**Kick-off: advertising delivery robot**

A restaurant group wants a self-driving serving robot with four open trays and a touchscreen that also plays paid advertisements. It runs the fleet itself and pays for every repair, so its technicians must change packs and broken outer covers on site with hand tools. We plan 2,400 a year.

**Work**
- Carry 50 kg: 10 kg on each of the three upper trays, the rest on the lowest. Each takes a 430 × 325 mm service tray and has 140 mm clear above it.
- Staff load from one end while guests take from the other.
- Drive at 1.2 m/s, climb 5° ramps, and cross 8 mm sills and 10 mm lift gaps.
- Turn on the spot in a 750 mm aisle. Stay under 1,450 mm, so that staff see over it.
- Weigh 50 kg at most; two people lift it into a van.
- Run 8 hours on a charge at an average of 55 W.

**Safety**
- Stop from full speed within 0.6 m on a level floor.
- Emergency stop to ISO 13850.
- Stand still on a ramp if power fails. Staff must still be able to push it clear, even with a flat battery.
- A spilt drink must not reach the electrics.

**Sites**
- The docks exist: two sprung contacts, 138 and 168 mm above the floor, 29 V and 5 A.
- Infrared markers for navigation are on the ceilings.

**Cost and making**

Factory cost should be €1,900 or less. We are a sheet-metal and assembly shop and buy our mouldings. There is no money for metal press tools, and plastic moulds should open in one straight line. Assembly is by hand, about ten robots a day.

# The design

**What 50 kg on a ramp asks**

The robot weighs about 48 kg; I size the drive for 55, so 105 kg loaded. Gaining 0.5 m/s² up a 5° ramp, with 2 % rolling resistance, takes 105 × (0.855 + 0.5 + 0.195) = 163 N. On two 165 mm tyres that is 6.7 N m each, and 1.2 m/s is 139 rpm. Standing on the ramp asks 3.7 N m of each wheel.

Two separately driven wheels turn the robot on the spot about their axle, 55 mm ahead of the middle. The farthest point is a rear corner, 334.4 mm from there, so the base sweeps a 669 mm circle.

**Legs at the sides**

A column behind the trays would close one end to staff or guests. Four corner posts keep both ends open, but double the uprights and their covers. Two legs beside the trays do the job. Each upright is a 24 × 80 mm extrusion in 6063 aluminium, its 80 mm lying fore and aft, the way braking bends it. Aluminium here, in the deck, the crossbeam, the battery's box and lid, the tray supports and the suspension arms is for the mass limit.

The legs stand 408 mm apart and the trays are 405 mm wide. At a pitch of 200 mm, 154 mm stays clear under the lowest edge of the next tray's rail.

**Keeping weight on the driven tyres**

Four swivel casters on the chassis with spring-pressed drive wheels are simple, but the spring doesn't know the payload. At 110 N a tyre, 163 N of thrust needs a friction of 0.74. At 200 N a tyre, the springs take 400 N of the empty robot's 470 N off the casters.

So each side gets a rocker: drive wheel 43 mm behind the pivot, front caster 80 mm ahead. The body stands on the two pivots and two rear casters. Loaded, the pivots bear about 960 × 198/296 = 640 N. With the casters trailing, 60/103 of that reaches the tyres, about 190 N each, and it falls with the payload. An 8 mm sill under the tyres turns the rocker 4.5°, or about 5.4° against the tilted body; rubber buffers stop it at 6°.

The rear casters have sprung plungers, 250 N preload and 20 N/mm. The sill raises one to 250 + 8 × 20 = 410 N, under its 60 kg rating.

**Motors that fit beside the pack**

The battery lies low in the middle. Between its box flange and the tyre are 79 mm; the 20 mm arm and 25 mm brake leave 34 mm, too little for a geared motor in line. A hub motor sits inside the wheel and has no gearbox to repair. It gives 7 N m rated and 15 N m peak. Its drum and cover are gravity die cast, then turned where bearings and magnets sit.

A hub motor turns freely without power, so each wheel has a spring-applied 7.5 N m brake, twice the ramp's demand.

**Stopping on the grip there is**

With the load on the raised trays 100 mm ahead of their middles, the rear casters should lift at about 1.4 m/s². So the servo brakes at 1.35 m/s², and the robot stops in 1.2²/2.7 = 0.53 m. Braking unloads the tyres, so I estimate a needed friction of 0.42. A floor of 0.4 should give 1.3 m/s² and 0.55 m. Down a ramp that floor gives only about 0.45 m/s², so an inertial sensor holds speed there to 0.6 m/s, for a 0.4 m stop.

The emergency stop makes the servo brake at once, closes the brakes after 1.0 s and cuts the drives after 1.3 s. On the level the servo's stop is over in 0.9 s; down a ramp it takes 1.3 s, so the brakes close just before its end. The scanner and depth cameras stop the robot from speed. The bumper's tape switch is a last resort at creeping speed.

**A frame from flat sheet**

A cast base would need a large die. The cost aim and our own laser favour two 4 mm plates, the chassis plate in S355 and the deck in aluminium, held 165 mm apart by eight aluminium posts. Two dowels set each rocker's clevis straight. A bent crossbeam joins the uprights inside the head.

**One tray, one leg cover**

All four trays are one ABS moulding. The upper three lie on bent aluminium supports, hung on extruded rails with two M6 screws into each upright. The lowest, with 20 kg, stands on the base top, whose eight hollow legs rest on the deck.

Thermoformed covers need cheaper tools, but also trimming and separate screw anchors, too much handwork at ten a day. I choose injection-moulded ABS with bosses moulded in. The leg cover is alike at both ends, so turned over it fits the other leg and saves a mould. The rubber bumper's mould needs two slides for its rivet seats.

**The head**

An arch bridges the legs. Its 10.1 inch touchscreen leans 55° from level, its centre 1,192 mm above the floor, with a speaker on each side. The stop button is on top, where staff reach it from any side. A camera looks at the ceiling markers through a window beside it.

**Charge, leads and spills**

Eight hours at 55 W need 440 Wh. A 25.6 V, 20 Ah lithium iron phosphate pack holds 512 Wh and suits a 29 V dock. Two strips on the rear panel meet the contacts, and a socket above them takes a cable charger.

Power and stop wires climb inside the left upright, data cables inside the right. Motor leads drop to the axles' inner ends, where they bend as the rockers swing. A foam gasket, 8 mm upstands round the uprights and a deck closed over the boards should keep drinks out.

**Building and opening it**

Front feet, casters, rockers and hub motors go on the chassis plate first, then electronics and posts, then the deck with its uprights. Base top, legs, trays and crossbeam follow from the bottom up, then screen and arch. The pack goes in from below, and the outer panels close the base.

Each base panel has four screws from outside; a side panel also has two push rivets through the bumper's wing, which come out for the front panel too. The arch has two screws under rubber plugs. For a new pack the robot goes on a stand, the rear panel comes off, the leads are unplugged and the box is lowered.

**Check against the brief**

- Payload: to be tested. I estimate 80 MPa in the chassis plate standing loaded.
- Tray size and height: met; 397 × 488 mm inside the lips and 154 mm clear.
- Access from both ends: met.
- Speed: met on the level, as 150 W at 7 N m is 205 rpm for 139; held to 0.6 m/s on ramps.
- Ramp: motor torque met, 4.5 of 7 N m rated at steady speed and 6.7 of 15 N m peak while gaining it; grip to be tested.
- Sills: missed loaded at full speed, where I expect the chassis plate near its yield. Loaded, they must be taken at 0.6 m/s at most, and the map sets that speed at each sill; this is to be tested. Climbing from a standstill is open too; its torque and grip have to be worked out. Stiffeners beside the wheel wells, still to be sized, must bear an unmapped sill.
- Gaps: met; a 63 mm caster sinks 0.4 mm into 10 mm.
- Aisle: met, 669 mm. Height: met, 1,287 mm.
- Mass: met as drawn, about 48 kg. The steel chassis plate is the price of a base without a casting die. With deck, crossbeam, battery box and battery lid in steel too, 10.4 kg in all, the robot would weigh 55 kg. Aluminium of the same thickness saves 10.4 × (1 − 2.7/7.85) = 6.8 kg and leaves 1.8 kg for the stiffeners and the brake handle. Their weight, and the aluminium parts' strength, stiffness and price, are to be worked out, above all the deck's stiffness under the uprights. No grips are drawn; where two people hold it to lift is still to be settled.
- Running time: met on capacity with a new pack, 512 Wh for 440, until ageing takes it below 86 %; the 55 W is to be tested.
- Stopping distance: 0.53 to 0.55 m by calculation, without the delay from sensing to braking. That may last 0.04 s at most and has to be worked out; the whole is to be tested.
- Emergency stop: laid out as a category 1 stop; conformity to be tested.
- Holding on a ramp: brake torque met, 7.5 for 3.7 N m; grip to be tested.
- Pushing clear: met on a level floor while the pack has charge, by a release switch at the back. With a flat pack it is missed for staff without tools: the brakes' hand levers are behind the side panels, each held by four screws and two rivets. One handle at the back, at a height where staff can hold it while they push, must pull both levers by cable, with no latch on the handle and none left on the levers, so the brakes close when staff let go on a ramp. The cables' runs and the pull on the handle have to be worked out.
- Spilt drinks: open at the head, whose microphone, vent and speaker holes lead to electrics and need a membrane; the base's seals and the head's joints are to be tested.
- Ceiling navigation and docking: to be tested.
- Repair on site: met for the pack, base panels, leg covers and arch. The base top comes off only after head, trays and legs, the leg liners after the trays' rails, and the soffit with the crossbeam. Can the restaurant group accept that? A worn tyre is bonded, so its drum is changed with it.
- Tooling: met but for the bumper; there are no metal press tools, and the plastic parts are drawn for moulds without slides. To save the bumper's two, its rivet seats must be cut after moulding.
- Assembly: the hours for ten a day have to be worked out.
- Cost: not costed; quotes must show whether €1,900 holds. Laser-cut plates, shared moulds and the missing gearboxes serve it.

One more weak spot: empty and braked, a push of about 41 N on the back of the head should lift the rear casters. Two fixed aluminium feet under the front edge catch the robot when it leans about 10°. They end 20 mm above the floor, as the foot of a ramp takes up to 11 mm of that and a sill 8. Leaning on them, the robot has its weight about 180 mm behind them, so I estimate that it withstands a steady push of 470 × 0.18/1.2 = 70 N. A harder push still tips it. What it must withstand has to be agreed with the restaurant group, and may call for feet farther out or a lower centre of gravity; this and a sudden push have to be tested.

If power fails at full speed, both brakes close at once. With 10 kg on each raised tray the robot weighs 78 kg, and where the floor grips they give up to 2 × 7.5/0.0825/78 = 2.3 m/s². With that load 100 mm ahead, the rear casters should lift from about 1.4 m/s². So the brakes must close more softly, in a way still to be found. Whether the feet then catch the robot, and the trays keep their load, has to be tested.

The stiffeners, the brake handle, the softer closing and the membrane aren't in the model that follows yet; without them it can't be released.

design.py (build123d, millimetres) builds the pieces and their assembly, and ends with product, the parts list, where each made piece names the folder of its shop programs. Its other words: bodies: what moves as one, the first standing still; joins: how the copies of a body hold; joints: a tree, each at 0 in the pose drawn; holds_by: the pair that keeps a setting, or hand, or load; stops: copies that meet at the end of a range; loops: pins that close a linkage; rolls: how it runs on the floor; springs: their two ends; cables: drawn only; order: each copy with the way it comes from, and how far; show: about six seconds of the product at work; along: threaded on before the wire is fixed; carries: the load of its use; yearly: how many are made in a year; spec: the ratings, loads, sizes and flows of such a product; drives: what moves each axis; tools: tool points with their payload. Part 1 of 4:

FILE: design.py
"""Advertising delivery robot: two braked hub motors on rockers, four trays and an arched head with a touchscreen. Front is -y."""
import functools
import math

from build123d import *


SIDES = (-1, 1)  # left, right
UP, DOWN, FRONT, BACK, LEFT, RIGHT = (0, 0, 1), (0, 0, -1), (0, -1, 0), (0, 1, 0), (-1, 0, 0), (1, 0, 0)
LOW = (Align.CENTER, Align.CENTER, Align.MIN)
FAR = 700
WALL, GAP, DRAFT = 2.5, 0.5, 1.0  # of the moulded covers
CLEAR = {3: 3.4, 4: 4.5, 5: 5.5, 6: 6.6, 8: 9}  # clearance holes
PILOT, BOSS_D = 2.8, 7  # for 3.5 thread-forming screws

# Base: four bowed sides and round corners
HALF, SIDE_R, CORNER_R = 258, 675, 150
SKIRT_Z, SHOULDER_Z, TOP_Z = 28, 262, 280
SHOULDER_IN, SHOULDER_BACK = 5, 4
SEAM_ANGLE = 32  # of the panels' seams, at the corner's centre
TRIM_Z, TRIM_H, TRIM_T, TRIM_GAP = 45, 42, 1.8, 2
BUMPER_T = 9
BUMPER_SKIN, BUMPER_SKIRT, WEB_H, WEB_ANGLE = 3, 24, 14, 36  # its skirt hangs on a thin, sloping web
TAPE_Z, TAPE_H, TAPE_T = 49, 16, 4  # tape switch inside the skirt
BUMPER_START, BUMPER_FULL = -72, -142
RIVET_Y, RIVET_D, RIVET_HEAD = (-12, -56), 4, (8, 0.8)  # push rivets hold the bumper's wings to the side panels, their heads sunk flush
SLOT_Z, SLOT_H = 205, 27  # scanner slot
SLOT_BACK = [(30, -209), (190, -229.5)]
LIDAR_Y, LIDAR_W, LIDAR_D, LIDAR_PITCH = -231, 42, 38, 32
EYE_X, EYE_Z, EYE_W, EYE_H, EYE_Y, PANE_T = 68, 152, 88, 52, -247, 2  # depth camera windows
EYE_TILT, TILT_Z, TILT_REACH = 30, 112, 14  # the left camera looks up at table tops, from a tab of its bracket
CAMERA_W = 84
SONAR_Z, SONAR_D, SONAR_Y = 112, 18, -254
DOCK_Y, DOCK_W, DOCK_H, DOCK_Z = 251, 124, 120, 175  # recess for charging strips and switches
STRIP_L, STRIP_W, STRIP_T, STRIP_PITCH, STRIP_SINK, STRIP_Z = 90, 12, 4, 66, 9, (138, 168)
SLEEVE_D, WASHER_D, WASHER_T = 7, 12, 1  # a strip's screws clamp metal only, through sleeves in the panel
ROCKER_X, ROCKER_Z, ROCKER_HOLE = 28, 208, (19.2, 12.9)
JACK_Z, JACK_D = 192, 8  # socket for the cable charger, 5.5 x 2.1
END_SEAT, SIDE_SEAT, WELL_D = (243, 90), (223, 160), 9.5  # the panels' screw wells: how far out and to either side
PLATEAU = (372, 446, 80)  # under the lowest tray
ACCESS_D = 9  # holes that let a key through a cover to the screw behind it
RAMP_FOOT, RAMP_H = -112, 32
GASKET_T, GASKET_FITTED, GASKET_W, UPSTAND_H, UPSTAND_T = 2, 1.4, 6, 8, 2  # they keep spilt drinks out of the base

# Frame
PLATE_T, PLATE_IN = 4, 8
CHASSIS_Z, DECK_Z, BEAM_Z, BEAM_T = 85, 254, 1140, 4
CHASSIS_TOP, DECK_TOP, BEAM_TOP = CHASSIS_Z + PLATE_T, DECK_Z + PLATE_T, BEAM_Z + BEAM_T
POST_AT, POST_D = [(172, -160), (90, -163), (214, 110), (106, 190)], 20  # on the right: two by the rocker's pivot, two by the rear caster
FOOT_AT, FOOT_D, FOOT_Z = (71, -234), 20, 20  # the right front foot; the pair catches the robot when it is pushed from behind, and clears an 8 mm sill at the foot of a ramp
DECK_WINDOWS = [(120, -45, 70, 80), (120, 108, 70, 56)]  # on the right: x, y, width, length
UPRIGHT_X, UPRIGHT_Y, UPRIGHT_W, UPRIGHT_L, UPRIGHT_VOID, PORT_Y, PORT_D = 222, 50, 24, 80, (19, 52), 33, 6.8
CABLE_HOLE, RISER_Y, RISER_D = (16, 40), (50, 62), 4
SADDLE_X, SADDLE_AFT, SADDLE_HOLE, SADDLE_ROOM = (110, 185), (-19, 165), 4.8, (22, 21)  # wire saddles under the deck carry the leads to the legs
BLOCK_W, BLOCK_L, BLOCK_SCREW, BLOCK_TAPPED, BLOCK_DRILLED = 16, 22, 17, 9.5, 11.5
KEY_AT, KEY_W, KEY_H, KEY_PLAY = 7.5, 4.7, 3.5, 0.3  # a block's key stands in a slot of its plate
BEAM_FRONT, BEAM_BACK, BEAM_FLANGE, BEAM_SPAN = 5, 156, 22, 186

# Trays
TRAY_Z = (300, 500, 700, 900)
TRAY_X, TRAY_Y, LIP_T, LIP_H, SIDE_LIP, END_LIP = 202.5, 248, 4, 14, 164, 112
TRAY_CORNER = [(198.5, 170), (194, 190), (182.5, 207), (150, 230.5)]
TRAY_T, TRAY_DEEP, TRAY_SKIRT, RIB_T, TRAY_SCREW, TRAY_HOLE, MAT_T = 3, 9, 15, 1.6, 150, 5, 2
SUPPORT_X, SUPPORT_Y, SUPPORT_END, SUPPORT_T, SUPPORT_DROP, RAIL_DROP = 194, 214, 160, 3, 41, 30
RAIL_L, RAIL_NECK, RAIL_TOP, RAIL_SINK, LEDGE, SUPPORT_PITCH = 110, 14, 12, 13.6, (4, 3), 94

# Legs and arch
CROWN_Z, SEAM_Z, ROOF_Z = 1275, 990, 1117
LEG_IN, LEG_FRONT, LEG_FLARE, LEG_BACK, OPENING_R = 204, -60, (8, 15), 156, 34
FASCIA_TOP, FASCIA_ANGLE, FASCIA_T, KNEE_Y, KNEE_R = 75, 55, 3, -59, 40
LEG_SCREW_Y, LEG_SCREW_X, LEG_SCREW_PITCH = (-28, 122), (235, 218), 300
# From the middle of the back round to a leg's front: the outline's x and y, how far the bevel's foot lies under the crown, and x, y and depth of the crease above it
ARCH_ROWS = [(0, 192.5, 24, 0, 174, 0), (45, 192, 24, 42, 173.5, 0.1), (90, 190, 25, 84, 170.7, 1), (132, 186.3, 30, 122, 165, 3),
             (170, 178.5, 38, 156, 154.3, 7), (200, 165, 52, 184, 139, 14), (221, 145.5, 68, 205, 121.5, 26.5), (234, 122, 86, 220, 101, 44.5),
             (242, 94, 106, 229.5, 77, 70), (246.5, 63, 138, 236, 52, 112), (249, 32, 183, 240.7, 28, 167), (250, 1, 228, 244.4, 0, 216),
             (249.5, -32, 257, 246.7, -32, 250), (248, -66, 274, 248, -66, 268)]
SKIRT_DRAFT = 0.7
LAP_H, LAP_LIP, LAP_PLAY, LAP_SPANS = 6, 1.15, 0.2, [(-50, 30), (50, 140)]  # the arch's tongues in the leg covers' rebates
GUSSET_Y, GUSSET_H = (-30, 0, 100, 125), (30, 8)  # on the soffit's brims
TAB_X, TAB_T, TAB_IN, TAB_DROP = (219, 241), 2, 3.4, 7  # a tab on each tip of the fascia, behind the liner's front
PLUG_X, PLUG_Y, PLUG_D, WELL_FLOOR = 189, 95, 15, 1240
PLUG_BEAD = (15.5, 7.5)  # its diameter and its height over the floor of the well
SOFFIT_SCREWS = [(x * 150, y) for x in SIDES for y in (36, 128)]

# Top panel
PANEL_X, PANEL_FRONT, PANEL_BOW, PANEL_Y, PANEL_T, PANEL_SINK, PANEL_BEVEL = 141, 79, 169.5, 121, 2.2, 9, 28
HUMP = [(0, 12), (18, 12), (34, 11.4), (52, 7), (70, 1.6), (90, -0.7), (116, -2.6), (150, -6.2)]  # x, height over the crown
STOP_X, STOP_WELL, STOP_FLOOR, STOP_DEEP, STOP_HOLE, STOP_CAP, STOP_COLLAR = -102, 68, 52, 17, 22.3, 31, 47
BUTTON_X, BUTTON_D, BUTTON_DEEP, BUTTON_HOLE = 102, 33, 12, 16.3
WINDOW_Y, WINDOW_D, WINDOW_T, WINDOW_CLEAR = 129.5, 57, 2, 50
PEEP_Y, PEEP_L, PEEP_W, PORE_D = 83.8, 27, 4.4, 1
MICROPHONE_LEAD = (46, 92)  # its hole in the tub's floor
PANEL_SCREWS = [(x * 52, y) for x in SIDES for y in (108, 148)]

# Fascia, in its own plane
SCREEN_Y, GLASS_W, GLASS_H, GLASS_R, GLASS_T = 17, 247, 165, 8, 1.2
DISPLAY, LCD, LCD_T = (217, 136), (229, 149), 6
GRILLE_X, GRILLE_V, GRILLE_W, GRILLE_PITCH, GRILLE_HOLES = 168, -9, 60, (4.2, 3.6), (1.4, 2.1)
SPEAKER_X, SPEAKER_D, SPEAKER_EAR = 165, 50, 35
FRAME_DEEP, FRAME_T, FRAME_FOOT = 12, 2, 44
FRAME_SCREWS = [(x * 130, v) for x in SIDES for v in (-28, 56)]
FOOT_SCREWS = [(x * 84, 30) for x in SIDES]
STAND_X, STAND_W, STAND_TOP, STAND_SCREW, CAMERA_PITCH = 58, 40, 1246, 73, 28  # ceiling camera stand

# Drive and suspension
WHEEL_X, AXLE_Y, TYRE_D, TYRE_W, DRUM_D = 190, -55, 165, 44, 140
AXLE_Z = TYRE_D / 2
AXLE_D, AXLE_FLATS, AXLE_BORE, STATOR_SEAT, STATOR_FLAT = 17, 14, 9, 20, 9
MAGNET_D, HUB_PCD, HUB_SCREWS, HUB_JOINT = 124, 132, 6, -19
OUTER_BEARING, INNER_BEARING = (15, 32, 9, 9), (17, 35, 10, -24)  # 6002 and 6003: bore, outside, width, place
BEARING_GRIP = 0.015  # the outer rings turn under the load, so their seats are tight (N7)
BEARING_PLAY, WAVE_GAP, WAVE_D = 0.01, 1, 20  # the inner rings slide on the axle (g6); a nested wave washer takes up the end play, and is the wheel's inward stop when solid
MOTOR_LEAD = 7  # screened: three phases of 1 mm2, and nine cores for Hall sensors and encoder
BRAKE_D, BRAKE_T, BRAKE_SQUARE, BRAKE_SCREW = 90, 19, 38, (16, 23.5)  # its screws stand so far to each side of the axle and over it
BRAKE_BOSS, LEVER_L, LEVER_W, LEVER_THROW = 6, 105, 8, 15  # its hand release lies between its back and the arm
ARM_X, ARM_T, ARM_SWING = 130, 20, 6
PIVOT, LOWER_EYE, UPPER_EYE = (-98, 114), (-141, 114), (-131, 229)  # y, z
PIN_D, BUSH_D, BUSH_L, BUSH_FLANGE, SPOT_FACE = 8, 10, 9.5, (15, 1), (16, 0.3)
CLEVIS_GAP, CLEVIS_T, CLEVIS_L, CLEVIS_PITCH = 22, 4, 46, 18  # its eye stands over one of its two screws
DOWEL_D, DOWEL_PITCH, DOWEL_FIT, DOWEL_HOLE = 4, 36, 0.02, 4.1  # tight in the chassis plate, a close clearance in the clevis
CLEVIS_H = PIVOT[1] - CHASSIS_TOP
CAP_PITCH, CAP_T = 32, 12
BUFFER_Y, BUFFER_D, BUFFER_H, BUFFER_TOP = 11, 15, 10, 150
STOP_WALL_Y, STOP_SCREW_Y = 33, (55, 71)
SPRING_D, SPRING_WIRE, SPRING_COILS, SPRING_SEAT, SPRING_FITTED, SPRING_FREE = 38, 2.5, 5, 22, 60, 72
DAMPER_D, DAMPER_PITCH, NUT_D, NUT_H = 30, 1.5, 42, 8
CASTER_X, CASTER_Y, CASTER_PITCH, CASTER_WHEEL, CASTER_TRAIL = 145, 178, 46, 63, 20
CASTER_TRAVEL, CASTER_TUBE = 10, (34, 48)  # a rear caster's spring lies in a tube that stands through the chassis plate
STEM_D, STEM_L, STEM_FLATS, STEM_SINK = 10, 40, 17, 3  # a front caster's stem is bolted through the nose of its arm, where a slot holds its hexagon
NOSE_L, NOSE_H, NOSE_HOLE = 30, 24, 58

# Electrics
BATTERY, BOX_T, BOX_FLANGE, BOX_SCREW_X, BOX_SCREW_Y, LID_SCREW_Y = (140, 230, 100), 2, 89, 83, 85, 104
GLAND_X, GLAND_Y, GLAND_D, GLAND_H = 58, 102, 10, 6  # the pack's two leads leave its top
BATTERY_Z, FOAM, FOAM_FITTED = 36, (20, 180, 5), 3.5
LID_TOP = BATTERY_Z + BATTERY[2] + FOAM_FITTED + BOX_T
BOARD_T, STANDOFF_D, CLINCH_D = 1.6, 4.2, 5.4
LID_STANDOFF, CHASSIS_STANDOFF, BEAM_STANDOFF = 8, 12, 10
DRIVER_Y, DRIVER_SIZE, DRIVER_PITCH = -38, (97, 150, 31), (70, 140)
CONTROL_Y, CONTROL_SIZE = 80, (100, 56)
POWER_Y, POWER_SIZE = 178, (190, 84)
AMPLIFIER_AT, AMPLIFIER_SIZE = (-130, 80), (70, 50)
PLAYER_Y, PLAYER_SIZE = 86, (100, 64)
COMPUTER_Y, COMPUTER_SIZE, VESA = -80, (128, 128, 42), 75
COMPUTER_SCREWS = [(i * VESA / 2, COMPUTER_Y + k * VESA / 2) for i in SIDES for k in SIDES]
BRACKET_Y, BRACKET_T, SHELF_Z, EYE_PITCH = -218, 2, 180, 45
BRACKET_SCREWS = [(x * 45, -198) for x in SIDES]
LIDAR_SCREWS = [(-LIDAR_PITCH / 2, -3), (LIDAR_PITCH / 2, -3), (0, -LIDAR_PITCH / 2)]
BUMPER_LEAD, LEAD_WAY = (30, TAPE_Z + TAPE_H / 2), 12  # x, z of its hole in the front panel, which its plug passes
BUMPER_SOCKET, SOCKET_HOLE = (58, 118), (11, 7)  # x, z on the sensor bracket's wall, where a hand reaches it from the open front
# Where each board's keyed sockets stand, from its middle
POWER_PLUGS = {"battery": (-GLAND_X, -28), "drive": (56, -28), "charge": (-64, 32), "switch": (-42, 32), "stop": (-27, 32), "head": (-11, 32), "control": (32, 32), "computer": (56, 32),
               "release": (72, 32), "halt": (-42, 21), "left": (-88, 14), "right": (88, 14)}
CONTROL_PLUGS = {"driver": (-28, -20), "computer": (-9, -20), "bumper": (9, -20), "sonar": (26, -20), "pack": (2, 20), "power": (25, 20)}
AMPLIFIER_PLUGS = {"supply": (-17, 17), "player": (12, 17), "left": (-14, -17), "right": (14, -17)}

CORNER_AT = (math.sqrt(2 * (SIDE_R - CORNER_R) ** 2 - (SIDE_R - HALF) ** 2) - (SIDE_R - HALF)) / 2
LEG_Z = (TOP_Z + SEAM_Z) / 2
LEG_H = SEAM_Z - TOP_Z - 2 * GAP
LEG_SCREW_Z = [LEG_Z + k * LEG_SCREW_PITCH for k in (-1, 0, 1)]
SLOPE = math.tan(math.radians(FASCIA_ANGLE))
SCREEN = Plane((0, SCREEN_Y, CROWN_Z - (FASCIA_TOP - SCREEN_Y) * SLOPE), x_dir=(1, 0, 0), z_dir=(0, -SLOPE, 1))
PLATEAU_Z = TRAY_Z[0] - TRAY_DEEP
HUMP_Z = CROWN_Z + HUMP[0][1]
DAMPER_L = math.dist(LOWER_EYE, UPPER_EYE)
DAMPER_LEAN = math.degrees(math.atan2(UPPER_EYE[0] - LOWER_EYE[0], UPPER_EYE[1] - LOWER_EYE[1]))


def corners(x, y, at=(0, 0)):
    """Four places, x and y to either side of a middle."""
    return [(at[0] + i * x, at[1] + k * y) for i in SIDES for k in SIDES]


def board_holes(size, at=(0, 0)):
    """At the corners; a long board has a fifth amid its row of sockets."""
    x, y = size[0] / 2 - 5, size[1] / 2 - 5
    return corners(x, y, at) + [(at[0], at[1] + y)] * (x > 75)


def lean(height, angle=DRAFT):
    return height * math.tan(math.radians(angle))


def facing(point, way):
    """The place of a fastener or fitting whose head points that way."""
    return Plane(point, z_dir=way).location


def panel_seats(way):
    """Where the base's panel that faces that way lies on its four blocks: two on the chassis plate, two under the deck."""
    out, along = Vector(way), Vector(-way[1], way[0])
    reach, spread = END_SEAT if way[1] else SIDE_SEAT
    return [Plane(out * reach + along * (k * spread) + Vector(0, 0, z), x_dir=along, z_dir=out).location for z in (CHASSIS_TOP + BLOCK_W / 2, DECK_Z - BLOCK_W / 2) for k in SIDES]


def across(y):
    """A sketch plane for front views: its x is x and its y is z, and it faces the front."""
    return Plane.XZ.offset(-y)


def block(x0, x1, y0, y1, z0, z1):
    return Solid.make_box(x1 - x0, y1 - y0, z1 - z0, Plane((x0, y0, z0)))


def post(x, y, z0, z1, d0, d1=None):
    """An upright cylinder, or a cone from d0 at its foot to d1."""
    foot = Plane((x, y, z0))
    return Solid.make_cylinder(d0 / 2, z1 - z0, foot) if d1 is None else Solid.make_cone(d0 / 2, d1 / 2, z1 - z0, foot)


def oblong(plane, w, h, r):
    with BuildSketch(plane) as shape:
        RectangleRounded(w, h, r)
    return shape.sketch.face()


def polygon(plane, points, rounds=()):
    """A face through the points; rounds gives the radius at each, or 0."""
    with BuildSketch(plane) as shape:
        add(Face(Wire.make_polygon(points if sum(a[0] * b[1] - a[1] * b[0] for a, b in zip(points, [*points[1:], points[0]])) > 0 else points[::-1])))
        for point, radius in zip(points, rounds):
            if radius:
                fillet(shape.vertices().sort_by_distance((*point, 0))[0], radius)
    return shape.sketch.face()


def lofted(*faces):
    return Solid.make_loft([face.outer_wire() for face in faces], ruled=True)


def bent(plane, line, thickness, radius):
    """The section of a sheet bent along a middle line."""
    points = [Vector(p) for p in line]
    ways = [(b - a).normalized() for a, b in zip(points, points[1:])]
    normals = [Vector(-w.Y, w.X) for w in [ways[0], *ways, ways[-1]]]
    mitres = [(a + b) / (1 + a.dot(b)) * (thickness / 2) for a, b in zip(normals, normals[1:])]
    turns = [a.cross(b).Z > 0 for a, b in zip(ways, ways[1:])]
    left, right = ([tuple(p + m * way)[:2] for p, m in zip(points, mitres)] for way in (1, -1))
    inner, outer = ([0, *(radius + thickness * (turn == way) for turn in turns), 0] for way in (False, True))
    return polygon(plane, left + right[::-1], inner + outer[::-1])


def turned(profile):
    """A body of revolution about z from (diameter, z) points; a third number rounds that corner."""
    return Solid.revolve(polygon(Plane.XZ, [(p[0] / 2, p[1]) for p in profile], [sum(p[2:]) for p in profile]), 360, Axis.Z)


# ---------------------------------------------------------------- Skin of the base

def outline(inset=0.0, z=0.0, back=0.0):
    """The base's plan."""
    radius, angle = CORNER_R - inset, math.atan2(CORNER_AT, CORNER_AT + SIDE_R - HALF)
    x, y, diagonal = CORNER_AT + radius * math.cos(angle), CORNER_AT + radius * math.sin(angle), CORNER_AT + radius / math.sqrt(2)
    quarter = [Edge.make_three_point_arc((x, -y), (HALF - inset, 0), (x, y)), Edge.make_three_point_arc((x, y), (diagonal, diagonal), (y, x))]
    return Face(Wire([edge.rotate(Axis.Z, 90 * k) for k in range(4) for edge in quarter])).translate((0, back, z))


def shoulder(inset, z):
    """The plan at a height on the shoulder, which leans in and back."""
    share = (z - SHOULDER_Z) / (TOP_Z - SHOULDER_Z)
    return outline(inset + SHOULDER_IN * share, z, SHOULDER_BACK * share)


@functools.cache
def hull(inset=0.0):
    """The base's body with its shoulder; an inset one runs past both ends."""
    past = 2 * inset
    return lofted(outline(inset, SKIRT_Z - past), outline(inset, SHOULDER_Z), shoulder(inset, TOP_Z + past))


def sector(where, gap=GAP):
    """What lies between two of the panels' seams: "front", "rear" or "right"."""
    way = Vector(math.sin(math.radians(SEAM_ANGLE)), math.cos(math.radians(SEAM_ANGLE)))
    start = Vector(CORNER_AT, CORNER_AT) + Vector(way.Y, -way.X) * (gap if where == "right" else -gap)
    a, b = start + way * 90, start + way * 260
    if where == "right":
        points = [(a.X, -a.Y), (b.X, -b.Y), (FAR / 2, 0), (b.X, b.Y), (a.X, a.Y)]
    else:
        points = [(x, y if where == "rear" else -y) for x, y in ((-a.X, a.Y), (a.X, a.Y), (b.X, b.Y), (-b.X, b.Y))]
    return Solid.extrude(polygon(Plane.XY, points), (0, 0, TOP_Z + 60))


def pocket(x, z, w, h, r, floor, inset):
    """A flat-bottomed recess in the front or rear panel."""
    way, spread = math.copysign(1, floor), lean(20, 5)
    return lofted(*(oblong(across(floor + way * (y - inset)).shift_origin((x, floor + way * (y - inset), z)), w + 2 * g, h + 2 * g, r + g)
                    for y, g in ((0, inset), (20, inset + spread))))


def screw_wells(way, inset):
    """Each panel is screwed on from outside. The front one comes off with the bumper, and a side one alone, once the wing's rivets are drawn"""
    return [seat * post(0, 0, WALL - inset, 20, WELL_D + 2 * inset, WELL_D + 2 * inset + 2 * lean(20)) for seat in panel_seats(way)]


def screw_holes(way):
    return [seat * post(0, 0, -1, WALL + 1, 5) for seat in panel_seats(way)]


@functools.cache
def front_body(inset=0.0):
    (x0, y0), (x1, y1) = SLOT_BACK
    with BuildPart() as slot:
        spread = lean(60, 1.5)
        side = polygon(Plane.YZ, [(y0 + 5, SLOT_Z - inset), (y0 - 55, SLOT_Z - inset - spread), (y0 - 55, SLOT_Z + SLOT_H + inset + spread), (y0 + 5, SLOT_Z + SLOT_H + inset)])
        extrude(side, amount=x1 + 10, both=True)
        plan = polygon(Plane.XY, [(-x1, y1 + inset), (-x1, -FAR), (x1, -FAR), (x1, y1 + inset), (x0, y0 + inset), (-x0, y0 + inset)])
        extrude(plan, amount=TOP_Z, mode=Mode.INTERSECT)
    with BuildPart() as body:
        add(hull(inset))
        add(slot.part, mode=Mode.SUBTRACT)
        add([pocket(side * EYE_X, EYE_Z, EYE_W, EYE_H, 8, EYE_Y, inset) for side in SIDES], mode=Mode.SUBTRACT)
        add(pocket(0, SONAR_Z, SONAR_D + 8, SONAR_D + 8, SONAR_D / 2 + 3, SONAR_Y, inset), mode=Mode.SUBTRACT)
        add(screw_wells(FRONT, inset), mode=Mode.SUBTRACT)
    return body.part


@functools.cache
def rear_body(inset=0.0):
    return hull(inset) - pocket(0, DOCK_Z, DOCK_W, DOCK_H, 12, DOCK_Y, inset) - screw_wells(BACK, inset)


@functools.cache
def side_body(inset=0.0):
    return hull(inset) - screw_wells(RIGHT, inset)


def scanner_gap():
    """The notch in the slot's floor and back that the scanner's head stands in."""
    half, back = LIDAR_W / 2 + 2, SLOT_BACK[0][1] + 8
    plan = polygon(Plane.XY.offset(SLOT_Z - 6), [(-half, LIDAR_Y - half + 2), (half, LIDAR_Y - half + 2), (half + 1, back), (-half - 1, back)], [20, 20, 0, 0])
    return Solid.extrude(plan, (0, 0, SLOT_H + 4))


def make_front_panel():
    with BuildPart() as panel:
        add(front_body())
        add(front_body(WALL), mode=Mode.SUBTRACT)
        add(sector("front"), mode=Mode.INTERSECT)
        add(screw_holes(FRONT), mode=Mode.SUBTRACT)
        add(scanner_gap(), mode=Mode.SUBTRACT)
        with BuildSketch(across(EYE_Y + 2 * WALL)):
            with Locations([(side * EYE_X, EYE_Z) for side in SIDES]):
                RectangleRounded(EYE_W - 10, EYE_H - 10, 4)
            with Locations((0, SONAR_Z)):
                Circle(SONAR_D / 2 + 0.2)
            with Locations(BUMPER_LEAD):
                Circle(LEAD_WAY / 2)
        extrude(amount=20, mode=Mode.SUBTRACT)
    return panel.part


def make_rear_panel():
    with BuildPart() as panel:
        add(rear_body())
        add(rear_body(WALL), mode=Mode.SUBTRACT)
        add(sector("rear"), mode=Mode.INTERSECT)
        add(screw_holes(BACK), mode=Mode.SUBTRACT)
        with BuildSketch(across(DOCK_Y + 1)):
            with Locations([(side * STRIP_PITCH / 2, z) for side in SIDES for z in STRIP_Z]):
                Circle(SLEEVE_D / 2 + 0.1)
            with Locations([(side * ROCKER_X, ROCKER_Z) for side in SIDES]):
                Rectangle(*ROCKER_HOLE)
            with Locations((0, JACK_Z)):
                Circle(JACK_D / 2 + 0.1)
        extrude(amount=WALL + 2, mode=Mode.SUBTRACT)
    return panel.part


def rivet_seats(side):
    """Where the push rivets' heads lie on a wing of the bumper."""
    return [facing((side * (HALF - SIDE_R + math.sqrt((SIDE_R + TRIM_T) ** 2 - y ** 2) - RIVET_HEAD[1]), y, TRIM_Z + TRIM_H / 2), (side, 0, 0)) for y in RIVET_Y]


def rivet_rooms(side):
    return [seat * turned([(0, -8), (RIVET_D, -8), (RIVET_D, 0), (RIVET_HEAD[0] + 1, 0), (RIVET_HEAD[0] + 1.2, 3), (0, 3)]) for seat in rivet_seats(side)]


@functools.cache
def make_right_panel():
    with BuildPart() as panel:
        add(side_body())
        add(side_body(WALL), mode=Mode.SUBTRACT)
        add(sector("right"), mode=Mode.INTERSECT)
        add(screw_holes(RIGHT) + rivet_rooms(1), mode=Mode.SUBTRACT)
    return panel.part


def make_left_panel():
    with BuildPart() as panel:
        add(make_right_panel().mirror(Plane.YZ))
    return panel.part


def band(thickness):
    """A hoop round the base at the bumper's height."""
    with BuildPart() as hoop:
        extrude(outline(-thickness, TRIM_Z), amount=TRIM_H)
        extrude(outline(0, TRIM_Z), amount=TRIM_H, mode=Mode.SUBTRACT)
    return hoop.part


def skirt(out, z0, knee):
    """A body that stands so far out of the base up to the knee, and slopes back into it."""
    return lofted(outline(-out, z0), outline(-out, knee), outline(lean(WEB_H, WEB_ANGLE) - out, knee + WEB_H))


def swell():
    """Where the bumper stands out: the front, run out into the thin band on both sides."""
    x0, x1 = HALF - lean(-BUMPER_START, 3.1) + TRIM_T, CORNER_AT + math.sqrt((CORNER_R + BUMPER_T) ** 2 - (BUMPER_FULL + CORNER_AT) ** 2)
    with BuildPart() as body:
        add(skirt(BUMPER_T, TRIM_Z, TRIM_Z + BUMPER_SKIRT))
        beyond = (2 * x1 - x0, 2 * BUMPER_FULL - BUMPER_START)
        extrude(polygon(Plane.XY, [(-x0, BUMPER_START), (-beyond[0], beyond[1]), (-beyond[0], -FAR), (beyond[0], -FAR), beyond, (x0, BUMPER_START)]), amount=TOP_Z, mode=Mode.INTERSECT)
    return body.part


def make_bumper():
    with BuildPart() as bumper:
        extrude(outline(-TRIM_T, TRIM_Z), amount=TRIM_H)
        add(block(-FAR, FAR, -TRIM_GAP / 2, FAR, 0, TOP_Z), mode=Mode.SUBTRACT)
        add(swell())
        extrude(outline(0, TRIM_Z), amount=TRIM_H, mode=Mode.SUBTRACT)
        add(bumper_room(), mode=Mode.SUBTRACT)
        add([room for side in SIDES for room in rivet_rooms(side)], mode=Mode.SUBTRACT)
    return bumper.part


def bumper_room():
    """The skirt is the foremost face: it swings in by 2 mm and presses its tape switch on the panels"""
    with BuildPart() as room:
        add(skirt(BUMPER_T - BUMPER_SKIN, TRIM_Z - 1, TRIM_Z + BUMPER_SKIRT + GAP))
        add(block(-FAR, FAR, BUMPER_FULL, FAR, 0, TOP_Z), mode=Mode.SUBTRACT)
    return room.part


def make_side_trim():
    with BuildPart() as trim:
        add(band(TRIM_T))
        add(sector("right", TRIM_GAP / 2), mode=Mode.INTERSECT)
        add(block(0, FAR, -FAR, TRIM_GAP / 2, 0, TOP_Z), mode=Mode.SUBTRACT)
    return trim.part


def make_rear_trim():
    with BuildPart() as trim:
        add(band(TRIM_T))
        add(sector("rear", TRIM_GAP / 2), mode=Mode.INTERSECT)
    return trim.part


TOP_LIP, TOP_IN = 8, SHOULDER_IN + WALL + GASKET_FITTED


@functools.cache
def top_body(inset=0.0):
    """The dark top of the base, with a plateau under the lowest tray and a flare at each leg's foot. Its lip carries the gasket under the panels' shoulder."""
    rim = lambda z, more=0.0: outline(TOP_IN + inset + more + lean(z - TOP_Z + TOP_LIP, 1.5), z, SHOULDER_BACK)
    (w, l, r), z0, y1 = PLATEAU, TOP_Z - TOP_LIP + 2, LEG_FRONT - GAP - inset
    with BuildPart() as flare:
        with BuildSketch(Plane.YZ):
            with BuildLine():
                arc = RadiusArc((RAMP_FOOT + inset / 5, TOP_Z - inset - 1), (LEG_FRONT - 7 + inset * 0.8, TOP_Z + RAMP_H - inset), -62 - inset)
                Polyline(arc @ 1, (y1 - lean(RAMP_H), TOP_Z + RAMP_H - inset), (y1, z0), ((arc @ 0).X, z0), arc @ 0)
            make_face()
        extrude(amount=HALF)
        add(lofted(rim(z0 - 1, 0.4), rim(TOP_Z + RAMP_H + 1, 0.4)), mode=Mode.INTERSECT)
        extrude(polygon(Plane.XZ, [(-1, z0 - 1), (LEG_IN + inset - 1, z0 - 1), (LEG_IN + inset + 3, TOP_Z + RAMP_H + 1), (-1, TOP_Z + RAMP_H + 1)]), amount=HALF, mode=Mode.SUBTRACT)
    with BuildPart() as body:
        add(lofted(*(shoulder(WALL + GASKET_FITTED + inset, z - inset) for z in (TOP_Z - TOP_LIP, TOP_Z))))
        add(lofted(*(oblong(Plane.XY.offset(z - inset), w - 2 * g, l - 2 * g, r - g) for z, g in ((TOP_Z - 1, inset), (PLATEAU_Z, inset + 2)))))
        add([flare.part, flare.part.mirror(Plane.YZ)])
    return body.part


TRAY_SCREWS = corners(TRAY_SCREW, TRAY_SCREW)
TOP_LEGS = TRAY_SCREWS + [(-170, 40), (170, 40), (0, -35), (0, 125)]  # hollow legs that stand on the deck


def round_upright(side, z0, z1, room0, room1):
    """A body round an upright, with so much room at its foot and at its top."""
    return lofted(*(oblong(Plane((side * UPRIGHT_X, UPRIGHT_Y, z)), UPRIGHT_W + 2 * room, UPRIGHT_L + 2 * room, 1 + room) for z, room in ((z0, room0), (z1, room1))))


def make_base_top():
    with BuildPart() as top:
        add(top_body())
        add(top_body(WALL), mode=Mode.SUBTRACT)
        add([post(x, y, DECK_TOP, PLATEAU_Z - 1, 9, 10) for x, y in TOP_LEGS])
        for y in (-90, 0, 90):
            extrude(polygon(Plane.YZ, [(y - 0.6, TOP_Z), (y + 0.6, TOP_Z), (y + RIB_T / 2, PLATEAU_Z - 1), (y - RIB_T / 2, PLATEAU_Z - 1)]), amount=PLATEAU[0] / 2 - 2.2, both=True)
        add([post(x, y, DECK_TOP - 1, PLATEAU_Z + 1, 4.6, 5.4) for x, y in TOP_LEGS], mode=Mode.SUBTRACT)
        add([post(x, y, TOP_Z, PLATEAU_Z + 1, ACCESS_D) for x, y in COMPUTER_SCREWS], mode=Mode.SUBTRACT)
        add([round_upright(side, TOP_Z - 1, TOP_Z + UPSTAND_H, 1 + UPSTAND_T, 0.8 + UPSTAND_T) for side in SIDES])
        add([round_upright(side, TOP_Z - WALL - 1, TOP_Z + UPSTAND_H + 1, 1, 1.2) for side in SIDES], mode=Mode.SUBTRACT)
    return top.part


# ---------------------------------------------------------------- Trays

def tray_plan(inset=0.0, z=0.0):
    """The tray's floor inside its lips."""
    x, y = TRAY_X - LIP_T, TRAY_Y - LIP_T
    a, b, c, d = TRAY_CORNER
    with BuildSketch() as plan:
        with BuildLine():
            Line((x, 0), a)
            ThreePointArc(a, b, c)
            ThreePointArc(c, d, (END_LIP, y))
            Line((END_LIP, y), (0, y))
            mirror(about=Plane.YZ)
            mirror(about=Plane.XZ)
        make_face()
        if inset:
            offset(amount=-inset, kind=Kind.INTERSECTION)
    return plan.sketch.face().translate((0, 0, z))


def tray_lip(half, out):
    """A lip along x, its outer face at y = out. It is thickest at the floor, where the mould parts."""
    side = [(out - LIP_T - 0.5, -TRAY_T), (out, -TRAY_T), (out - lean(LIP_H), LIP_H), (out - LIP_T + lean(LIP_H), LIP_H), (out - LIP_T, 0), (out - LIP_T - 0.5, 0)]
    with BuildPart() as lip:
        extrude(polygon(Plane.YZ, side), amount=half, both=True)
        extrude(polygon(Plane.XZ, [(-half, -TRAY_T), (half, -TRAY_T), (half - 0.5, LIP_H), (0.5 - half, LIP_H)], [0, 0, 3, 3]), amount=FAR, both=True, mode=Mode.INTERSECT)
    return lip.part


def make_tray():
    rib = [(-RIB_T / 2, -1), (-RIB_T / 2 + 0.2, -TRAY_DEEP), (RIB_T / 2 - 0.2, -TRAY_DEEP), (RIB_T / 2, -1)]
    with BuildPart() as ribs:
        for k in range(-2, 3):
            extrude(polygon(Plane.XZ, [(u + 64 * k, z) for u, z in rib]), amount=TRAY_Y, both=True)
            extrude(polygon(Plane.YZ, [(u + 90 * k, z) for u, z in rib]), amount=TRAY_X, both=True)
        extrude(tray_plan(1.5), amount=-TRAY_SKIRT, mode=Mode.INTERSECT)
    with BuildPart() as tray:
        add(lofted(tray_plan(0.3, -TRAY_SKIRT), tray_plan(0, -TRAY_T), tray_plan(0.1)))
        add(lofted(tray_plan(2.4, -TRAY_SKIRT), tray_plan(2.7, -TRAY_T)), mode=Mode.SUBTRACT)
        add([tray_lip(END_LIP, TRAY_Y).rotate(Axis.Z, angle) for angle in (0, 180)])
        add([tray_lip(SIDE_LIP, TRAY_X).rotate(Axis.Z, angle) for angle in (90, 270)])
        add(ribs.part)
        add([post(x, y, -TRAY_DEEP, -1, 13.6, 14) for x, y in TRAY_SCREWS])  # screw wells under the mat
        add([post(x, y, TRAY_T - TRAY_DEEP, 1, 9, 9.4) for x, y in TRAY_SCREWS], mode=Mode.SUBTRACT)
        add([post(x, y, -TRAY_SKIRT, 0, TRAY_HOLE) for x, y in TRAY_SCREWS], mode=Mode.SUBTRACT)
    return tray.part


def make_mat():
    with BuildPart() as mat:
        extrude(tray_plan(0.5), amount=MAT_T)
    return mat.part


# ---------------------------------------------------------------- Skin of the arch and the legs

HEM_Z, NOSE_Y = SEAM_Z - 10, -80


@functools.cache
def rails(inset=0.0):
    """The lines that span the arch, from the left leg's front round the back to the right's: hem, foot of the bevel, crease, and the crease carried forward."""
    rows = [(-r[0], *r[1:3], -r[3], *r[4:]) for r in ARCH_ROWS[:0:-1]] + ARCH_ROWS
    hem, crease = [Vector(r[0], r[1], HEM_Z) for r in rows], [Vector(r[3], r[4], CROWN_Z - r[5]) for r in rows]
    along = lambda line, k: (line[min(k + 1, len(line) - 1)] - line[max(k - 1, 0)]).normalized()
    out = [Vector(-along(hem, k).Y, along(hem, k).X, 0) for k in range(len(rows))]
    foot = [Vector(r[0], r[1], CROWN_Z - r[2]) - n * lean(CROWN_Z - r[2] - HEM_Z, SKIRT_DRAFT) for r, n in zip(rows, out)]
    lines = []
    for k in range(len(rows)):
        run = along(crease, k)
        top, bevel = Vector(-run.Z, 0, run.X).normalized(), along(foot, k).cross(foot[k] - crease[k]).normalized()
        mitre = lambda a, b: (a + b) * (inset / (1 + a.dot(b)))
        points = [hem[k] - out[k] * inset, foot[k] - mitre(out[k], bevel), crease[k] - mitre(bevel, top)]
        if k in (0, len(rows) - 1):
            points = [Vector(math.copysign(abs(hem[k].X) - inset, hem[k].X), hem[k].Y, p.Z) for p in (hem[k], foot[k], crease[k])]
        lines.append([*points, Vector(points[2].X, NOSE_Y, points[2].Z)])
    steps = [0.0]
    for a, b in zip(foot, foot[1:]):
        steps.append(steps[-1] + (b - a).length)
    return [Edge.make_spline(list(line), parameters=steps) for line in zip(*lines)]


@functools.cache
def hood(inset=0.0):
    """The head's full body: skirt, sweeping bevel and crowned top."""
    lines = rails(inset)
    ends = [[line @ k for line in lines] for k in (0, 1)]
    left, right = (Vector(end[3].X, NOSE_Y, HEM_Z) for end in ends)
    faces = [Face.make_surface_from_curves(a, b) for a, b in zip(lines, lines[1:])]
    faces += [Face(Wire.make_polygon([*end, toe])) for end, toe in zip(ends, (left, right))]
    faces += [Face(Wire([line, *Wire.make_polygon([line @ 1, right, left, line @ 0], close=False).edges()])) for line in (lines[0], lines[3])]
    return Solid(Shell(faces)).fix()


def fascia_line(inset):
    """The fascia's side view, (y, z) from above the crown, over the knee, to below the seam."""
    back, knee_y = inset / math.sin(math.radians(FASCIA_ANGLE)), KNEE_Y + inset
    knee_z = CROWN_Z - (FASCIA_TOP + back - knee_y) * SLOPE
    return [(FASCIA_TOP + back + 30 / SLOPE, CROWN_Z + 30), (knee_y, knee_z), (knee_y + (LEG_FRONT - KNEE_Y) * 1.5, knee_z - (knee_z - SEAM_Z) * 1.5)]


@functools.cache
def ahead(inset=0.0):
    """All that lies in front of the fascia's face, or of a face so far behind it."""
    line = fascia_line(inset)
    side = polygon(Plane.YZ.offset(-FAR / 2), [*line, (-FAR / 2, line[2][1]), (-FAR / 2, line[0][1])], [0, KNEE_R - inset])
    return Solid.extrude(side, (FAR, 0, 0))


def opening(y, wider, higher):
    """A section of the opening under the head."""
    x, z = LEG_IN + wider, ROOF_Z - 1 + higher
    foot, top = x + lean(40), x - lean(z - SEAM_Z)
    return polygon(across(y), [(-foot, SEAM_Z - 40), (foot, SEAM_Z - 40), (top, z), (-top, z)], [0, 0, OPENING_R + wider, OPENING_R + wider])


@functools.cache
def tunnel(grow=0.0):
    """The opening, flared at the front."""
    y = LEG_FRONT + LEG_FLARE[1] + grow / 4
    return lofted(opening(y - 2 * LEG_FLARE[1], grow + 2 * LEG_FLARE[0], grow), opening(y, grow, grow), opening(FAR / 2, grow, grow))


def below_seam(rise=0.0):
    return block(-FAR, FAR, -FAR, FAR, 0, SEAM_Z + rise)


def hem_plan(inset, z):
    hem = rails(inset)[0]
    return Face(Wire([hem, Edge.make_line(hem @ 1, hem @ 0)])).translate((0, 0, z - HEM_Z))


def hem_tongues():
    """What stays of the arch's wall under the seam: its inner half, in two lengths a side that taper for a lead-in."""
    z0, z1, taper = SEAM_Z - LAP_H, SEAM_Z + 1, 1
    with BuildPart() as tongues:
        for y0, y1 in LAP_SPANS:
            extrude(polygon(Plane.YZ, [(y0 + taper, z0), (y1 - taper, z0), (y1, z1), (y0, z1)]), amount=FAR, both=True)
        add(lofted(hem_plan(LAP_LIP + LAP_PLAY + 0.15, z0 - 1), hem_plan(LAP_LIP + LAP_PLAY - 0.05, z1 + 1)), mode=Mode.INTERSECT)
    return tongues.part


def panel_plan(inset, z):
    """The oblong of the top panel: straight in front, bowed behind."""
    radius = PANEL_Y - PANEL_FRONT
    x, r, sag = PANEL_X - radius, radius - inset, PANEL_BOW - PANEL_Y - radius
    angle = 2 * math.atan(sag / x)
    joint, toe = (x + r * math.sin(angle), PANEL_Y + r * math.cos(angle), z), (x, PANEL_Y - r, z)
    flip = lambda p: (-p[0], *p[1:])
    return Face(Wire([Edge.make_line(flip(toe), toe), Edge.make_three_point_arc(toe, (x + r, PANEL_Y, z), joint),
                      Edge.make_three_point_arc(joint, (0, PANEL_BOW - inset, z), flip(joint)), Edge.make_three_point_arc(flip(joint), (-x - r, PANEL_Y, z), flip(toe))]))


TUB_Z = CROWN_Z - PANEL_SINK


def plug_well(side, inset=0.0):
    return post(side * PLUG_X, PLUG_Y, WELL_FLOOR - inset, CROWN_Z, PLUG_D + 2 * inset - 0.6, PLUG_D + 2 * inset + 0.6)


@functools.cache
def arch_body(inset=0.0):
    """The head with the tub for the top panel and the two screw wells."""
    with BuildPart() as body:
        add(hood(inset))
        add(lofted(panel_plan(-GAP - inset, TUB_Z - inset), panel_plan(-GAP - inset - lean(12), CROWN_Z + 3)), mode=Mode.SUBTRACT)
        add([plug_well(side, inset) for side in SIDES], mode=Mode.SUBTRACT)
    return body.part


def make_arch():
    with BuildPart() as arch:
        add(arch_body())
        add(arch_body(WALL), mode=Mode.SUBTRACT)
        add(ahead(), mode=Mode.SUBTRACT)
        add(tunnel(), mode=Mode.SUBTRACT)
        add(below_seam() - hem_tongues(), mode=Mode.SUBTRACT)
        with BuildSketch(Plane.XY.offset(TUB_Z + 1)):  # in the tub's floor
            with Locations((STOP_X, PANEL_Y)):
                Circle(STOP_WELL / 2 + 1)
            with Locations((0, WINDOW_Y)):
                Circle(WINDOW_D / 2)
            with Locations((BUTTON_X, PANEL_Y)):
                Circle(BUTTON_D / 2 + 5)
            with Locations(PANEL_SCREWS):
                Circle(2)
            with Locations(MICROPHONE_LEAD):
                Circle(4)
        extrude(amount=-WALL - 2, mode=Mode.SUBTRACT)
        add([post(side * PLUG_X, PLUG_Y, WELL_FLOOR - 5, WELL_FLOOR + 1, CLEAR[5]) for side in SIDES], mode=Mode.SUBTRACT)
    return arch.part


@functools.cache
def panel_body(inset=0.0, deeper=0):
    """The top panel: it follows the crown at its ends and rises to a bevelled hump in the middle."""
    with BuildPart() as body:
        with BuildSketch(across(0)):
            with BuildLine():
                top = Spline([(-x, CROWN_Z + h - inset) for x, h in HUMP[:0:-1]] + [(x, CROWN_Z + h - inset) for x, h in HUMP])
                Polyline(top @ 1, (HUMP[-1][0], TUB_Z - 40), (-HUMP[-1][0], TUB_Z - 40), top @ 0)
            make_face()
        extrude(amount=-FAR / 2)
        bevel = CROWN_Z + 0.5 - lean(inset, PANEL_BEVEL / 2)
        add(lofted(panel_plan(inset, TUB_Z - inset - deeper), panel_plan(inset + 0.15, bevel), panel_plan(inset + 0.15 + lean(15, PANEL_BEVEL), bevel + 15)), mode=Mode.INTERSECT)
    return body.part


def panel_wells(inset=0.0):
    """The hollows for the stop button, the window and the start button."""
    return [post(STOP_X, PANEL_Y, CROWN_Z - STOP_DEEP - inset, CROWN_Z + 6, STOP_FLOOR + 1.3 * inset, STOP_WELL + 7.2 + 2.2 * inset),
            post(0, WINDOW_Y, HUMP_Z - WINDOW_T - inset, HUMP_Z + 2, WINDOW_D + 0.5 + 2 * inset, WINDOW_D + 0.7 + 2 * inset),
            post(BUTTON_X, PANEL_Y, CROWN_Z - BUTTON_DEEP - inset, CROWN_Z + 2, BUTTON_D + 0.6 + 2 * inset, BUTTON_D + 1 + 2 * inset)]


def pores():
    """Microphone holes beside the slot, and vent holes in the hump's back."""
    front = [(side * (19 + 3.2 * k + 1.6 * row), PEEP_Y - 1.2 + 1.9 * row) for side in SIDES for row in (0, 1) for k in range(7 - row)]
    bow = lambda x: PANEL_BOW - (PANEL_BOW - 2 * PANEL_Y + PANEL_FRONT) * (x / 100) ** 2
    return front + [(x, bow(x) - 3.6 - 1.9 * row) for row in (0, 1) for x in (3 * (k - 9.5 + row / 2) for k in range(20 - row))]


def make_top_panel():
    with BuildPart() as panel:
        add(panel_body())
        add(panel_body(PANEL_T), mode=Mode.SUBTRACT)
        add([well & panel_body(PANEL_T / 2, 20) for well in panel_wells(PANEL_T)])
        add([post(x, y, TUB_Z, HUMP_Z, BOSS_D - 0.4, BOSS_D + 0.2) & panel_body(PANEL_T / 2) for x, y in PANEL_SCREWS])
        add(panel_wells(), mode=Mode.SUBTRACT)
        add([post(x, y, TUB_Z, TUB_Z + 12.5, PILOT + 0.1, PILOT - 0.1) for x, y in PANEL_SCREWS], mode=Mode.SUBTRACT)
        with BuildSketch(Plane.XY.offset(HUMP_Z + 1)):
            for place, d in (((STOP_X, PANEL_Y), STOP_HOLE), ((0, WINDOW_Y), WINDOW_CLEAR), ((BUTTON_X, PANEL_Y), BUTTON_HOLE)):
                with Locations(place):
                    Circle(d / 2)
            with Locations((0, PEEP_Y)):
                SlotOverall(PEEP_L, PEEP_W)
            with Locations(pores()):
                Circle(PORE_D / 2)
        extrude(amount=-40, mode=Mode.SUBTRACT)
    return panel.part


def make_slot_insert():
    with BuildPart() as insert:
        add(lofted(*(oblong(Plane((0, PEEP_Y, z)), PEEP_L - g, PEEP_W - g, (PEEP_W - g) / 2 - 0.1) for z, g in ((CROWN_Z + 1, 0.2), (HUMP_Z + 1, 0.44)))))
        add(panel_body(), mode=Mode.INTERSECT)
    return insert.part


def make_window():
    with BuildPart() as window:
        Cylinder(WINDOW_D / 2, WINDOW_T, align=LOW)
    return window.part


def make_button_cap():
    with BuildPart() as cap:
        add(post(0, 0, -6, 0, BUTTON_D, BUTTON_D - 0.3))
        fillet(cap.edges().sort_by(Axis.Z)[-1], 1)
        add(post(0, 0, -6, -2, BUTTON_D - 3.6, BUTTON_D - 3.9), mode=Mode.SUBTRACT)
        add(post(0, 0, -5, -1, 10.8, 11))  # hub for the switch's plunger
        add(post(0, 0, -5, -2, 8.1), mode=Mode.SUBTRACT)
    return cap.part


def make_plug():
    """The right shoulder's; turned half round it is the left's."""
    fall = (ARCH_ROWS[6][5] - ARCH_ROWS[4][5]) / (ARCH_ROWS[6][3] - ARCH_ROWS[4][3]) + 0.08
    top = CROWN_Z - ARCH_ROWS[5][5] - fall * (PLUG_X - ARCH_ROWS[5][3]) - WELL_FLOOR
    slope = lambda drop: Plane((0, 0, top - drop), z_dir=(fall, 0, 1))
    with BuildPart() as room:
        add(post(0, 0, 5, 30, PLUG_D - 4, PLUG_D - 5))
        split(bisect_by=slope(2.5), keep=Keep.BOTTOM)
    with BuildPart() as plug:
        add(turned([(0, 6), (PLUG_D - 0.6, 6), PLUG_BEAD, (PLUG_D, PLUG_BEAD[1] + 1.5), (PLUG_D, 30), (0, 30)]))
        split(bisect_by=slope(0), keep=Keep.BOTTOM)
        add(room.part, mode=Mode.SUBTRACT)
    return plug.part


def on_fascia(x, z):
    """Where the point of the fascia's face at that x and z lies in the fascia's own plane."""
    (y0, z0), (y1, z1), (y2, z2) = fascia_line(0)
    y = y1 + (z - z1) * ((y0 - y1) / (z0 - z1) if z > z1 else (y2 - y1) / (z2 - z1))
    return tuple(SCREEN.to_local_coords(Vector(x, y, z)))[:2]

def fascia_plan():
    rim, x = rails(WALL + GAP)[3], LEG_IN + LEG_FLARE[0]
    edge = [p for p in (rim @ (k / 60) for k in range(61)) if p.Z > SEAM_Z + 30]
    toe = on_fascia(LINER_OUT, SEAM_Z + 2.4)
    roof, radius = on_fascia(0, ROOF_Z)[1], OPENING_R + 12
    with BuildSketch(Plane.XY.offset(10)) as plan:
        with BuildLine():
            top = Spline([(-toe[0], toe[1]), *(on_fascia(p.X, p.Z) for p in edge), toe])
            Line(top @ 0, top @ 1)
        make_face()
        add(polygon(Plane.XY, [(-x - 0.5, toe[1] - 5), (x + 0.5, toe[1] - 5), (x - 1, roof), (1 - x, roof)], [0, 0, radius, radius]), mode=Mode.SUBTRACT)
    return plan.sketch.face()


def grille():
    """Hole centres of the right grille with their sizes: larger over the speaker's cone, and the outer top corner left off."""
    (du, dv), half = GRILLE_PITCH, GRILLE_W / 2
    spots = [(du * (i + k % 2 / 2), dv * k) for k in range(-8, 9) for i in range(-7, 8)]
    spots = [(u, v) for u, v in spots if abs(u) < half and v < half - max(u, 0) ** 2 / 60]
    return [(GRILLE_X + u, GRILLE_V + v, GRILLE_HOLES[math.hypot(GRILLE_X + u - SPEAKER_X, v) < 18]) for u, v in spots]


SPEAKER_SCREWS = [(side * SPEAKER_X, GRILLE_V + k * SPEAKER_EAR) for side in SIDES for k in SIDES]
SPEAKER_DEEP = 11


def tab_profile():
    """The side view of a tab, (y, z) from its root in the fascia's wall down to its tapered tip and back."""
    front, back, tip = LEG_FRONT + TAB_IN, LEG_FRONT + TAB_IN + TAB_T, SEAM_Z - TAB_DROP
    return [(LEG_FRONT + 2, SEAM_Z + 8), (back, SEAM_Z + 3), (back, tip), (back - 1, tip), (front, tip + 2), (front, SEAM_Z - 0.1), (LEG_FRONT + 2, SEAM_Z + 1.2)]


def at_tabs(profile):
    """A side view drawn across both tabs, in the fascia's own plane."""
    return [SCREEN.to_local_coords(Solid.extrude(polygon(Plane.YZ.offset(side * TAB_X[0]), profile), (side * (TAB_X[1] - TAB_X[0]), 0, 0))) for side in SIDES]


def make_fascia():
    """In its own plane: z = 0 is the face round the screen."""
    bosses = [(*p, FRAME_DEEP) for p in FRAME_SCREWS] + [(*p, SPEAKER_DEEP) for p in SPEAKER_SCREWS]
    with BuildPart() as fascia:
        extrude(fascia_plan(), amount=110, dir=(0, 0, -1))
        add(SCREEN.to_local_coords(ahead(FASCIA_T)), mode=Mode.INTERSECT)
        add(SCREEN.to_local_coords(ahead()), mode=Mode.SUBTRACT)
        add([post(u, v, -deep, -1, BOSS_D - 0.3, BOSS_D) for u, v, deep in bosses])
        add(at_tabs(tab_profile()))
        add([post(u, v, -deep, -2, PILOT + 0.1, PILOT - 0.1) for u, v, deep in bosses], mode=Mode.SUBTRACT)
        with BuildSketch():
            RectangleRounded(GLASS_W + 1, GLASS_H + 1, GLASS_R + 0.5)
        extrude(amount=-GLASS_T, mode=Mode.SUBTRACT)
        with BuildSketch():
            RectangleRounded(LCD[0] + 1, LCD[1] + 1, 1.5)
        extrude(amount=-FASCIA_T - 1, mode=Mode.SUBTRACT)
        add([post(side * u, v, -FASCIA_T - 1, 1, d) for side in SIDES for u, v, d in grille()], mode=Mode.SUBTRACT)
    return fascia.part


def soffit_wells(inset=0.0):
    return [post(x, y, ROOF_Z - 6, BEAM_Z - WALL + inset, 10 + 2 * inset, 9 + 2 * inset) for x, y in SOFFIT_SCREWS]


def soffit_brims():
    """They stand round the uprights, and back the arch's hem and the fascia's tabs."""
    high, low = (SEAM_Z + h for h in GUSSET_H)
    with BuildPart() as brims:
        for y in GUSSET_Y:
            extrude(polygon(Plane.YZ, [(y - 0.9, SEAM_Z), (y + 0.9, SEAM_Z), (y + 0.55, high), (y - 0.55, high)]), amount=HALF, both=True)
        extrude(polygon(Plane.XZ, [(-HALF, SEAM_Z), (HALF, SEAM_Z), (HALF, low), (LEG_IN, high), (-LEG_IN, high), (-HALF, low)]), amount=FAR, both=True, mode=Mode.INTERSECT)
        add(block(-HALF, HALF, LEG_FRONT + TAB_IN + TAB_T + LAP_PLAY, HALF, SEAM_Z - 1, SEAM_Z + WALL))
        add([round_upright(side, SEAM_Z - 2, SEAM_Z + WALL + 1, 0.3, 0.5) for side in SIDES], mode=Mode.SUBTRACT)
    return brims.part


def make_soffit():
    """The dark lining under the head"""
    with BuildPart() as soffit:
        add(tunnel(WALL))
        add(soffit_brims())
        add(soffit_wells(WALL))
        add([tunnel(), *soffit_wells()], mode=Mode.SUBTRACT)
        add(below_seam(), mode=Mode.SUBTRACT)
        add(hood(WALL + GAP), mode=Mode.INTERSECT)
        add(ahead(FASCIA_T + GAP), mode=Mode.SUBTRACT)
        add([post(x, y, ROOF_Z, BEAM_TOP, 5) for x, y in SOFFIT_SCREWS], mode=Mode.SUBTRACT)
        add([post(x, y, ROOF_Z - 2, BEAM_Z, ACCESS_D + 1) for x, y in FOOT_SCREWS], mode=Mode.SUBTRACT)
        with BuildSketch(Plane.XY.offset(ROOF_Z - 2)):  # vents for the head's boards
            with Locations((0, PLAYER_Y)), GridLocations(9, 0, 13, 1):
                SlotOverall(50, 3, rotation=90)
        extrude(amount=WALL + 2, mode=Mode.SUBTRACT)
    return soffit.part


def leg_prism(inset, half_height):
    """The arch's outline at the seam, carried down the legs."""
    return Solid.extrude(hem_plan(inset, -half_height), (0, 0, 2 * half_height))


def leg_bosses():
    return [Plane((x, y, z - LEG_Z), z_dir=(1, 0, 0)) for x, y in zip(LEG_SCREW_X, LEG_SCREW_Y) for z in LEG_SCREW_Z]


def make_leg_cover():
    """The right leg's, about its mid-height; upside down it is the left's."""
    with BuildPart() as ribs:
        add([seat * post(0, 0, 0, 20, BOSS_D - 0.3, BOSS_D + 0.2) for seat in leg_bosses()])
        for k in range(-3, 3):
            z = (k + 0.5) * LEG_H / 6
            extrude(polygon(Plane.XZ, [(HALF, z - 1.1), (HALF, z + 1.1), (UPRIGHT_X + 14, z + 0.6), (UPRIGHT_X + 14, z - 0.6)]), amount=-LEG_BACK)
        add(leg_prism(WALL / 2, LEG_H / 2), mode=Mode.INTERSECT)
    with BuildPart() as rebates:  # for the arch's tongues
        add([block(LEG_IN, FAR, y0, y1, z - LAP_H, z + LAP_H) for y0, y1 in LAP_SPANS for z in (-LEG_H / 2, LEG_H / 2)])
        add(leg_prism(LAP_LIP, LEG_H), mode=Mode.INTERSECT)
    with BuildPart() as cover:
        add(leg_prism(0, LEG_H / 2))
        add(leg_prism(WALL, LEG_H), mode=Mode.SUBTRACT)
        add(block(LEG_IN, FAR, LEG_FRONT, FAR, -FAR, FAR), mode=Mode.INTERSECT)
        add(rebates.part, mode=Mode.SUBTRACT)
        add(ribs.part)
        add([seat * post(0, 0, 0, 12.5, PILOT + 0.1, PILOT - 0.15) for seat in leg_bosses()], mode=Mode.SUBTRACT)
    return cover.part


RAIL_Z = [z - RAIL_DROP for z in TRAY_Z[1:]]
RAIL_SCREWS, SUPPORT_SCREWS = ([(UPRIGHT_Y + k * y, z) for z in RAIL_Z for k in SIDES] for y in (PORT_Y, SUPPORT_PITCH / 2))
UPRIGHT_IN, LINER_OUT = UPRIGHT_X - UPRIGHT_W / 2, ARCH_ROWS[-1][0] - WALL - GAP


def liner_body(inset, past=0.0):
    """The right leg's inner face, chamfer and front, filled toward the outside."""
    x, out = LEG_IN + inset, LINER_OUT + past
    plan = [(x, LEG_BACK + past), (x, LEG_FRONT + LEG_FLARE[1] + inset / 4), (x + LEG_FLARE[0] - 0.4 - inset * 0.4, LEG_FRONT + 0.6 + inset), (out, LEG_FRONT + inset), (out, LEG_BACK + past)]
    with BuildPart() as body:
        extrude(polygon(Plane.XY.offset(LEG_Z), plan, [0, 8 - inset, 4.5 - inset]), amount=LEG_H / 2 + past, both=True)
        for seat in leg_bosses():  # screw wells
            deep = seat.origin.X - LEG_IN + 1
            add(Pos(0, 0, LEG_Z) * (seat * post(0, 0, -deep, inset - WALL, 8 + 2 * lean(deep) + 1.6 * inset, 8 + 1.6 * inset)), mode=Mode.SUBTRACT)
    return body.part


@functools.cache
def make_right_liner():
    with BuildPart() as liner:
        add(liner_body(0))
        add(liner_body(WALL, 2), mode=Mode.SUBTRACT)
        for z in RAIL_Z:  # a window for each rail, with a rim that lies on the upright
            frame = lambda x, room: oblong(Plane.YZ.offset(x).shift_origin((x, UPRIGHT_Y, z)), RAIL_L + 2 * room, RAIL_NECK + 2 * room, room)
            add(lofted(frame(LEG_IN + 1, 2.4), frame(UPRIGHT_IN, 2.3)))
            add(lofted(frame(LEG_IN - 1, 0.5), frame(UPRIGHT_IN + 1, 0.6)), mode=Mode.SUBTRACT)
        add([Pos(0, 0, LEG_Z) * (seat * post(0, 0, -4, 1, 4)) for seat in leg_bosses()], mode=Mode.SUBTRACT)
    return liner.part


def make_left_liner():
    with BuildPart() as liner:
        add(make_right_liner().mirror(Plane.YZ))
    return liner.part


# ---------------------------------------------------------------- Frame

BLOCK_SCREWS = corners(END_SEAT[1], END_SEAT[0] - BLOCK_SCREW) + corners(SIDE_SEAT[0] - BLOCK_SCREW, SIDE_SEAT[1])
POSTS = [(side * x, y) for side in SIDES for x, y in POST_AT]
FRONT_FEET = [(side * FOOT_AT[0], FOOT_AT[1]) for side in SIDES]
FRONT_CASTERS, REAR_CASTERS = [(side * ARM_X, -CASTER_Y) for side in SIDES], [(side * CASTER_X, CASTER_Y) for side in SIDES]
CASTER_SCREWS = [p for at in REAR_CASTERS for p in corners(CASTER_PITCH / 2, CASTER_PITCH / 2, at)]
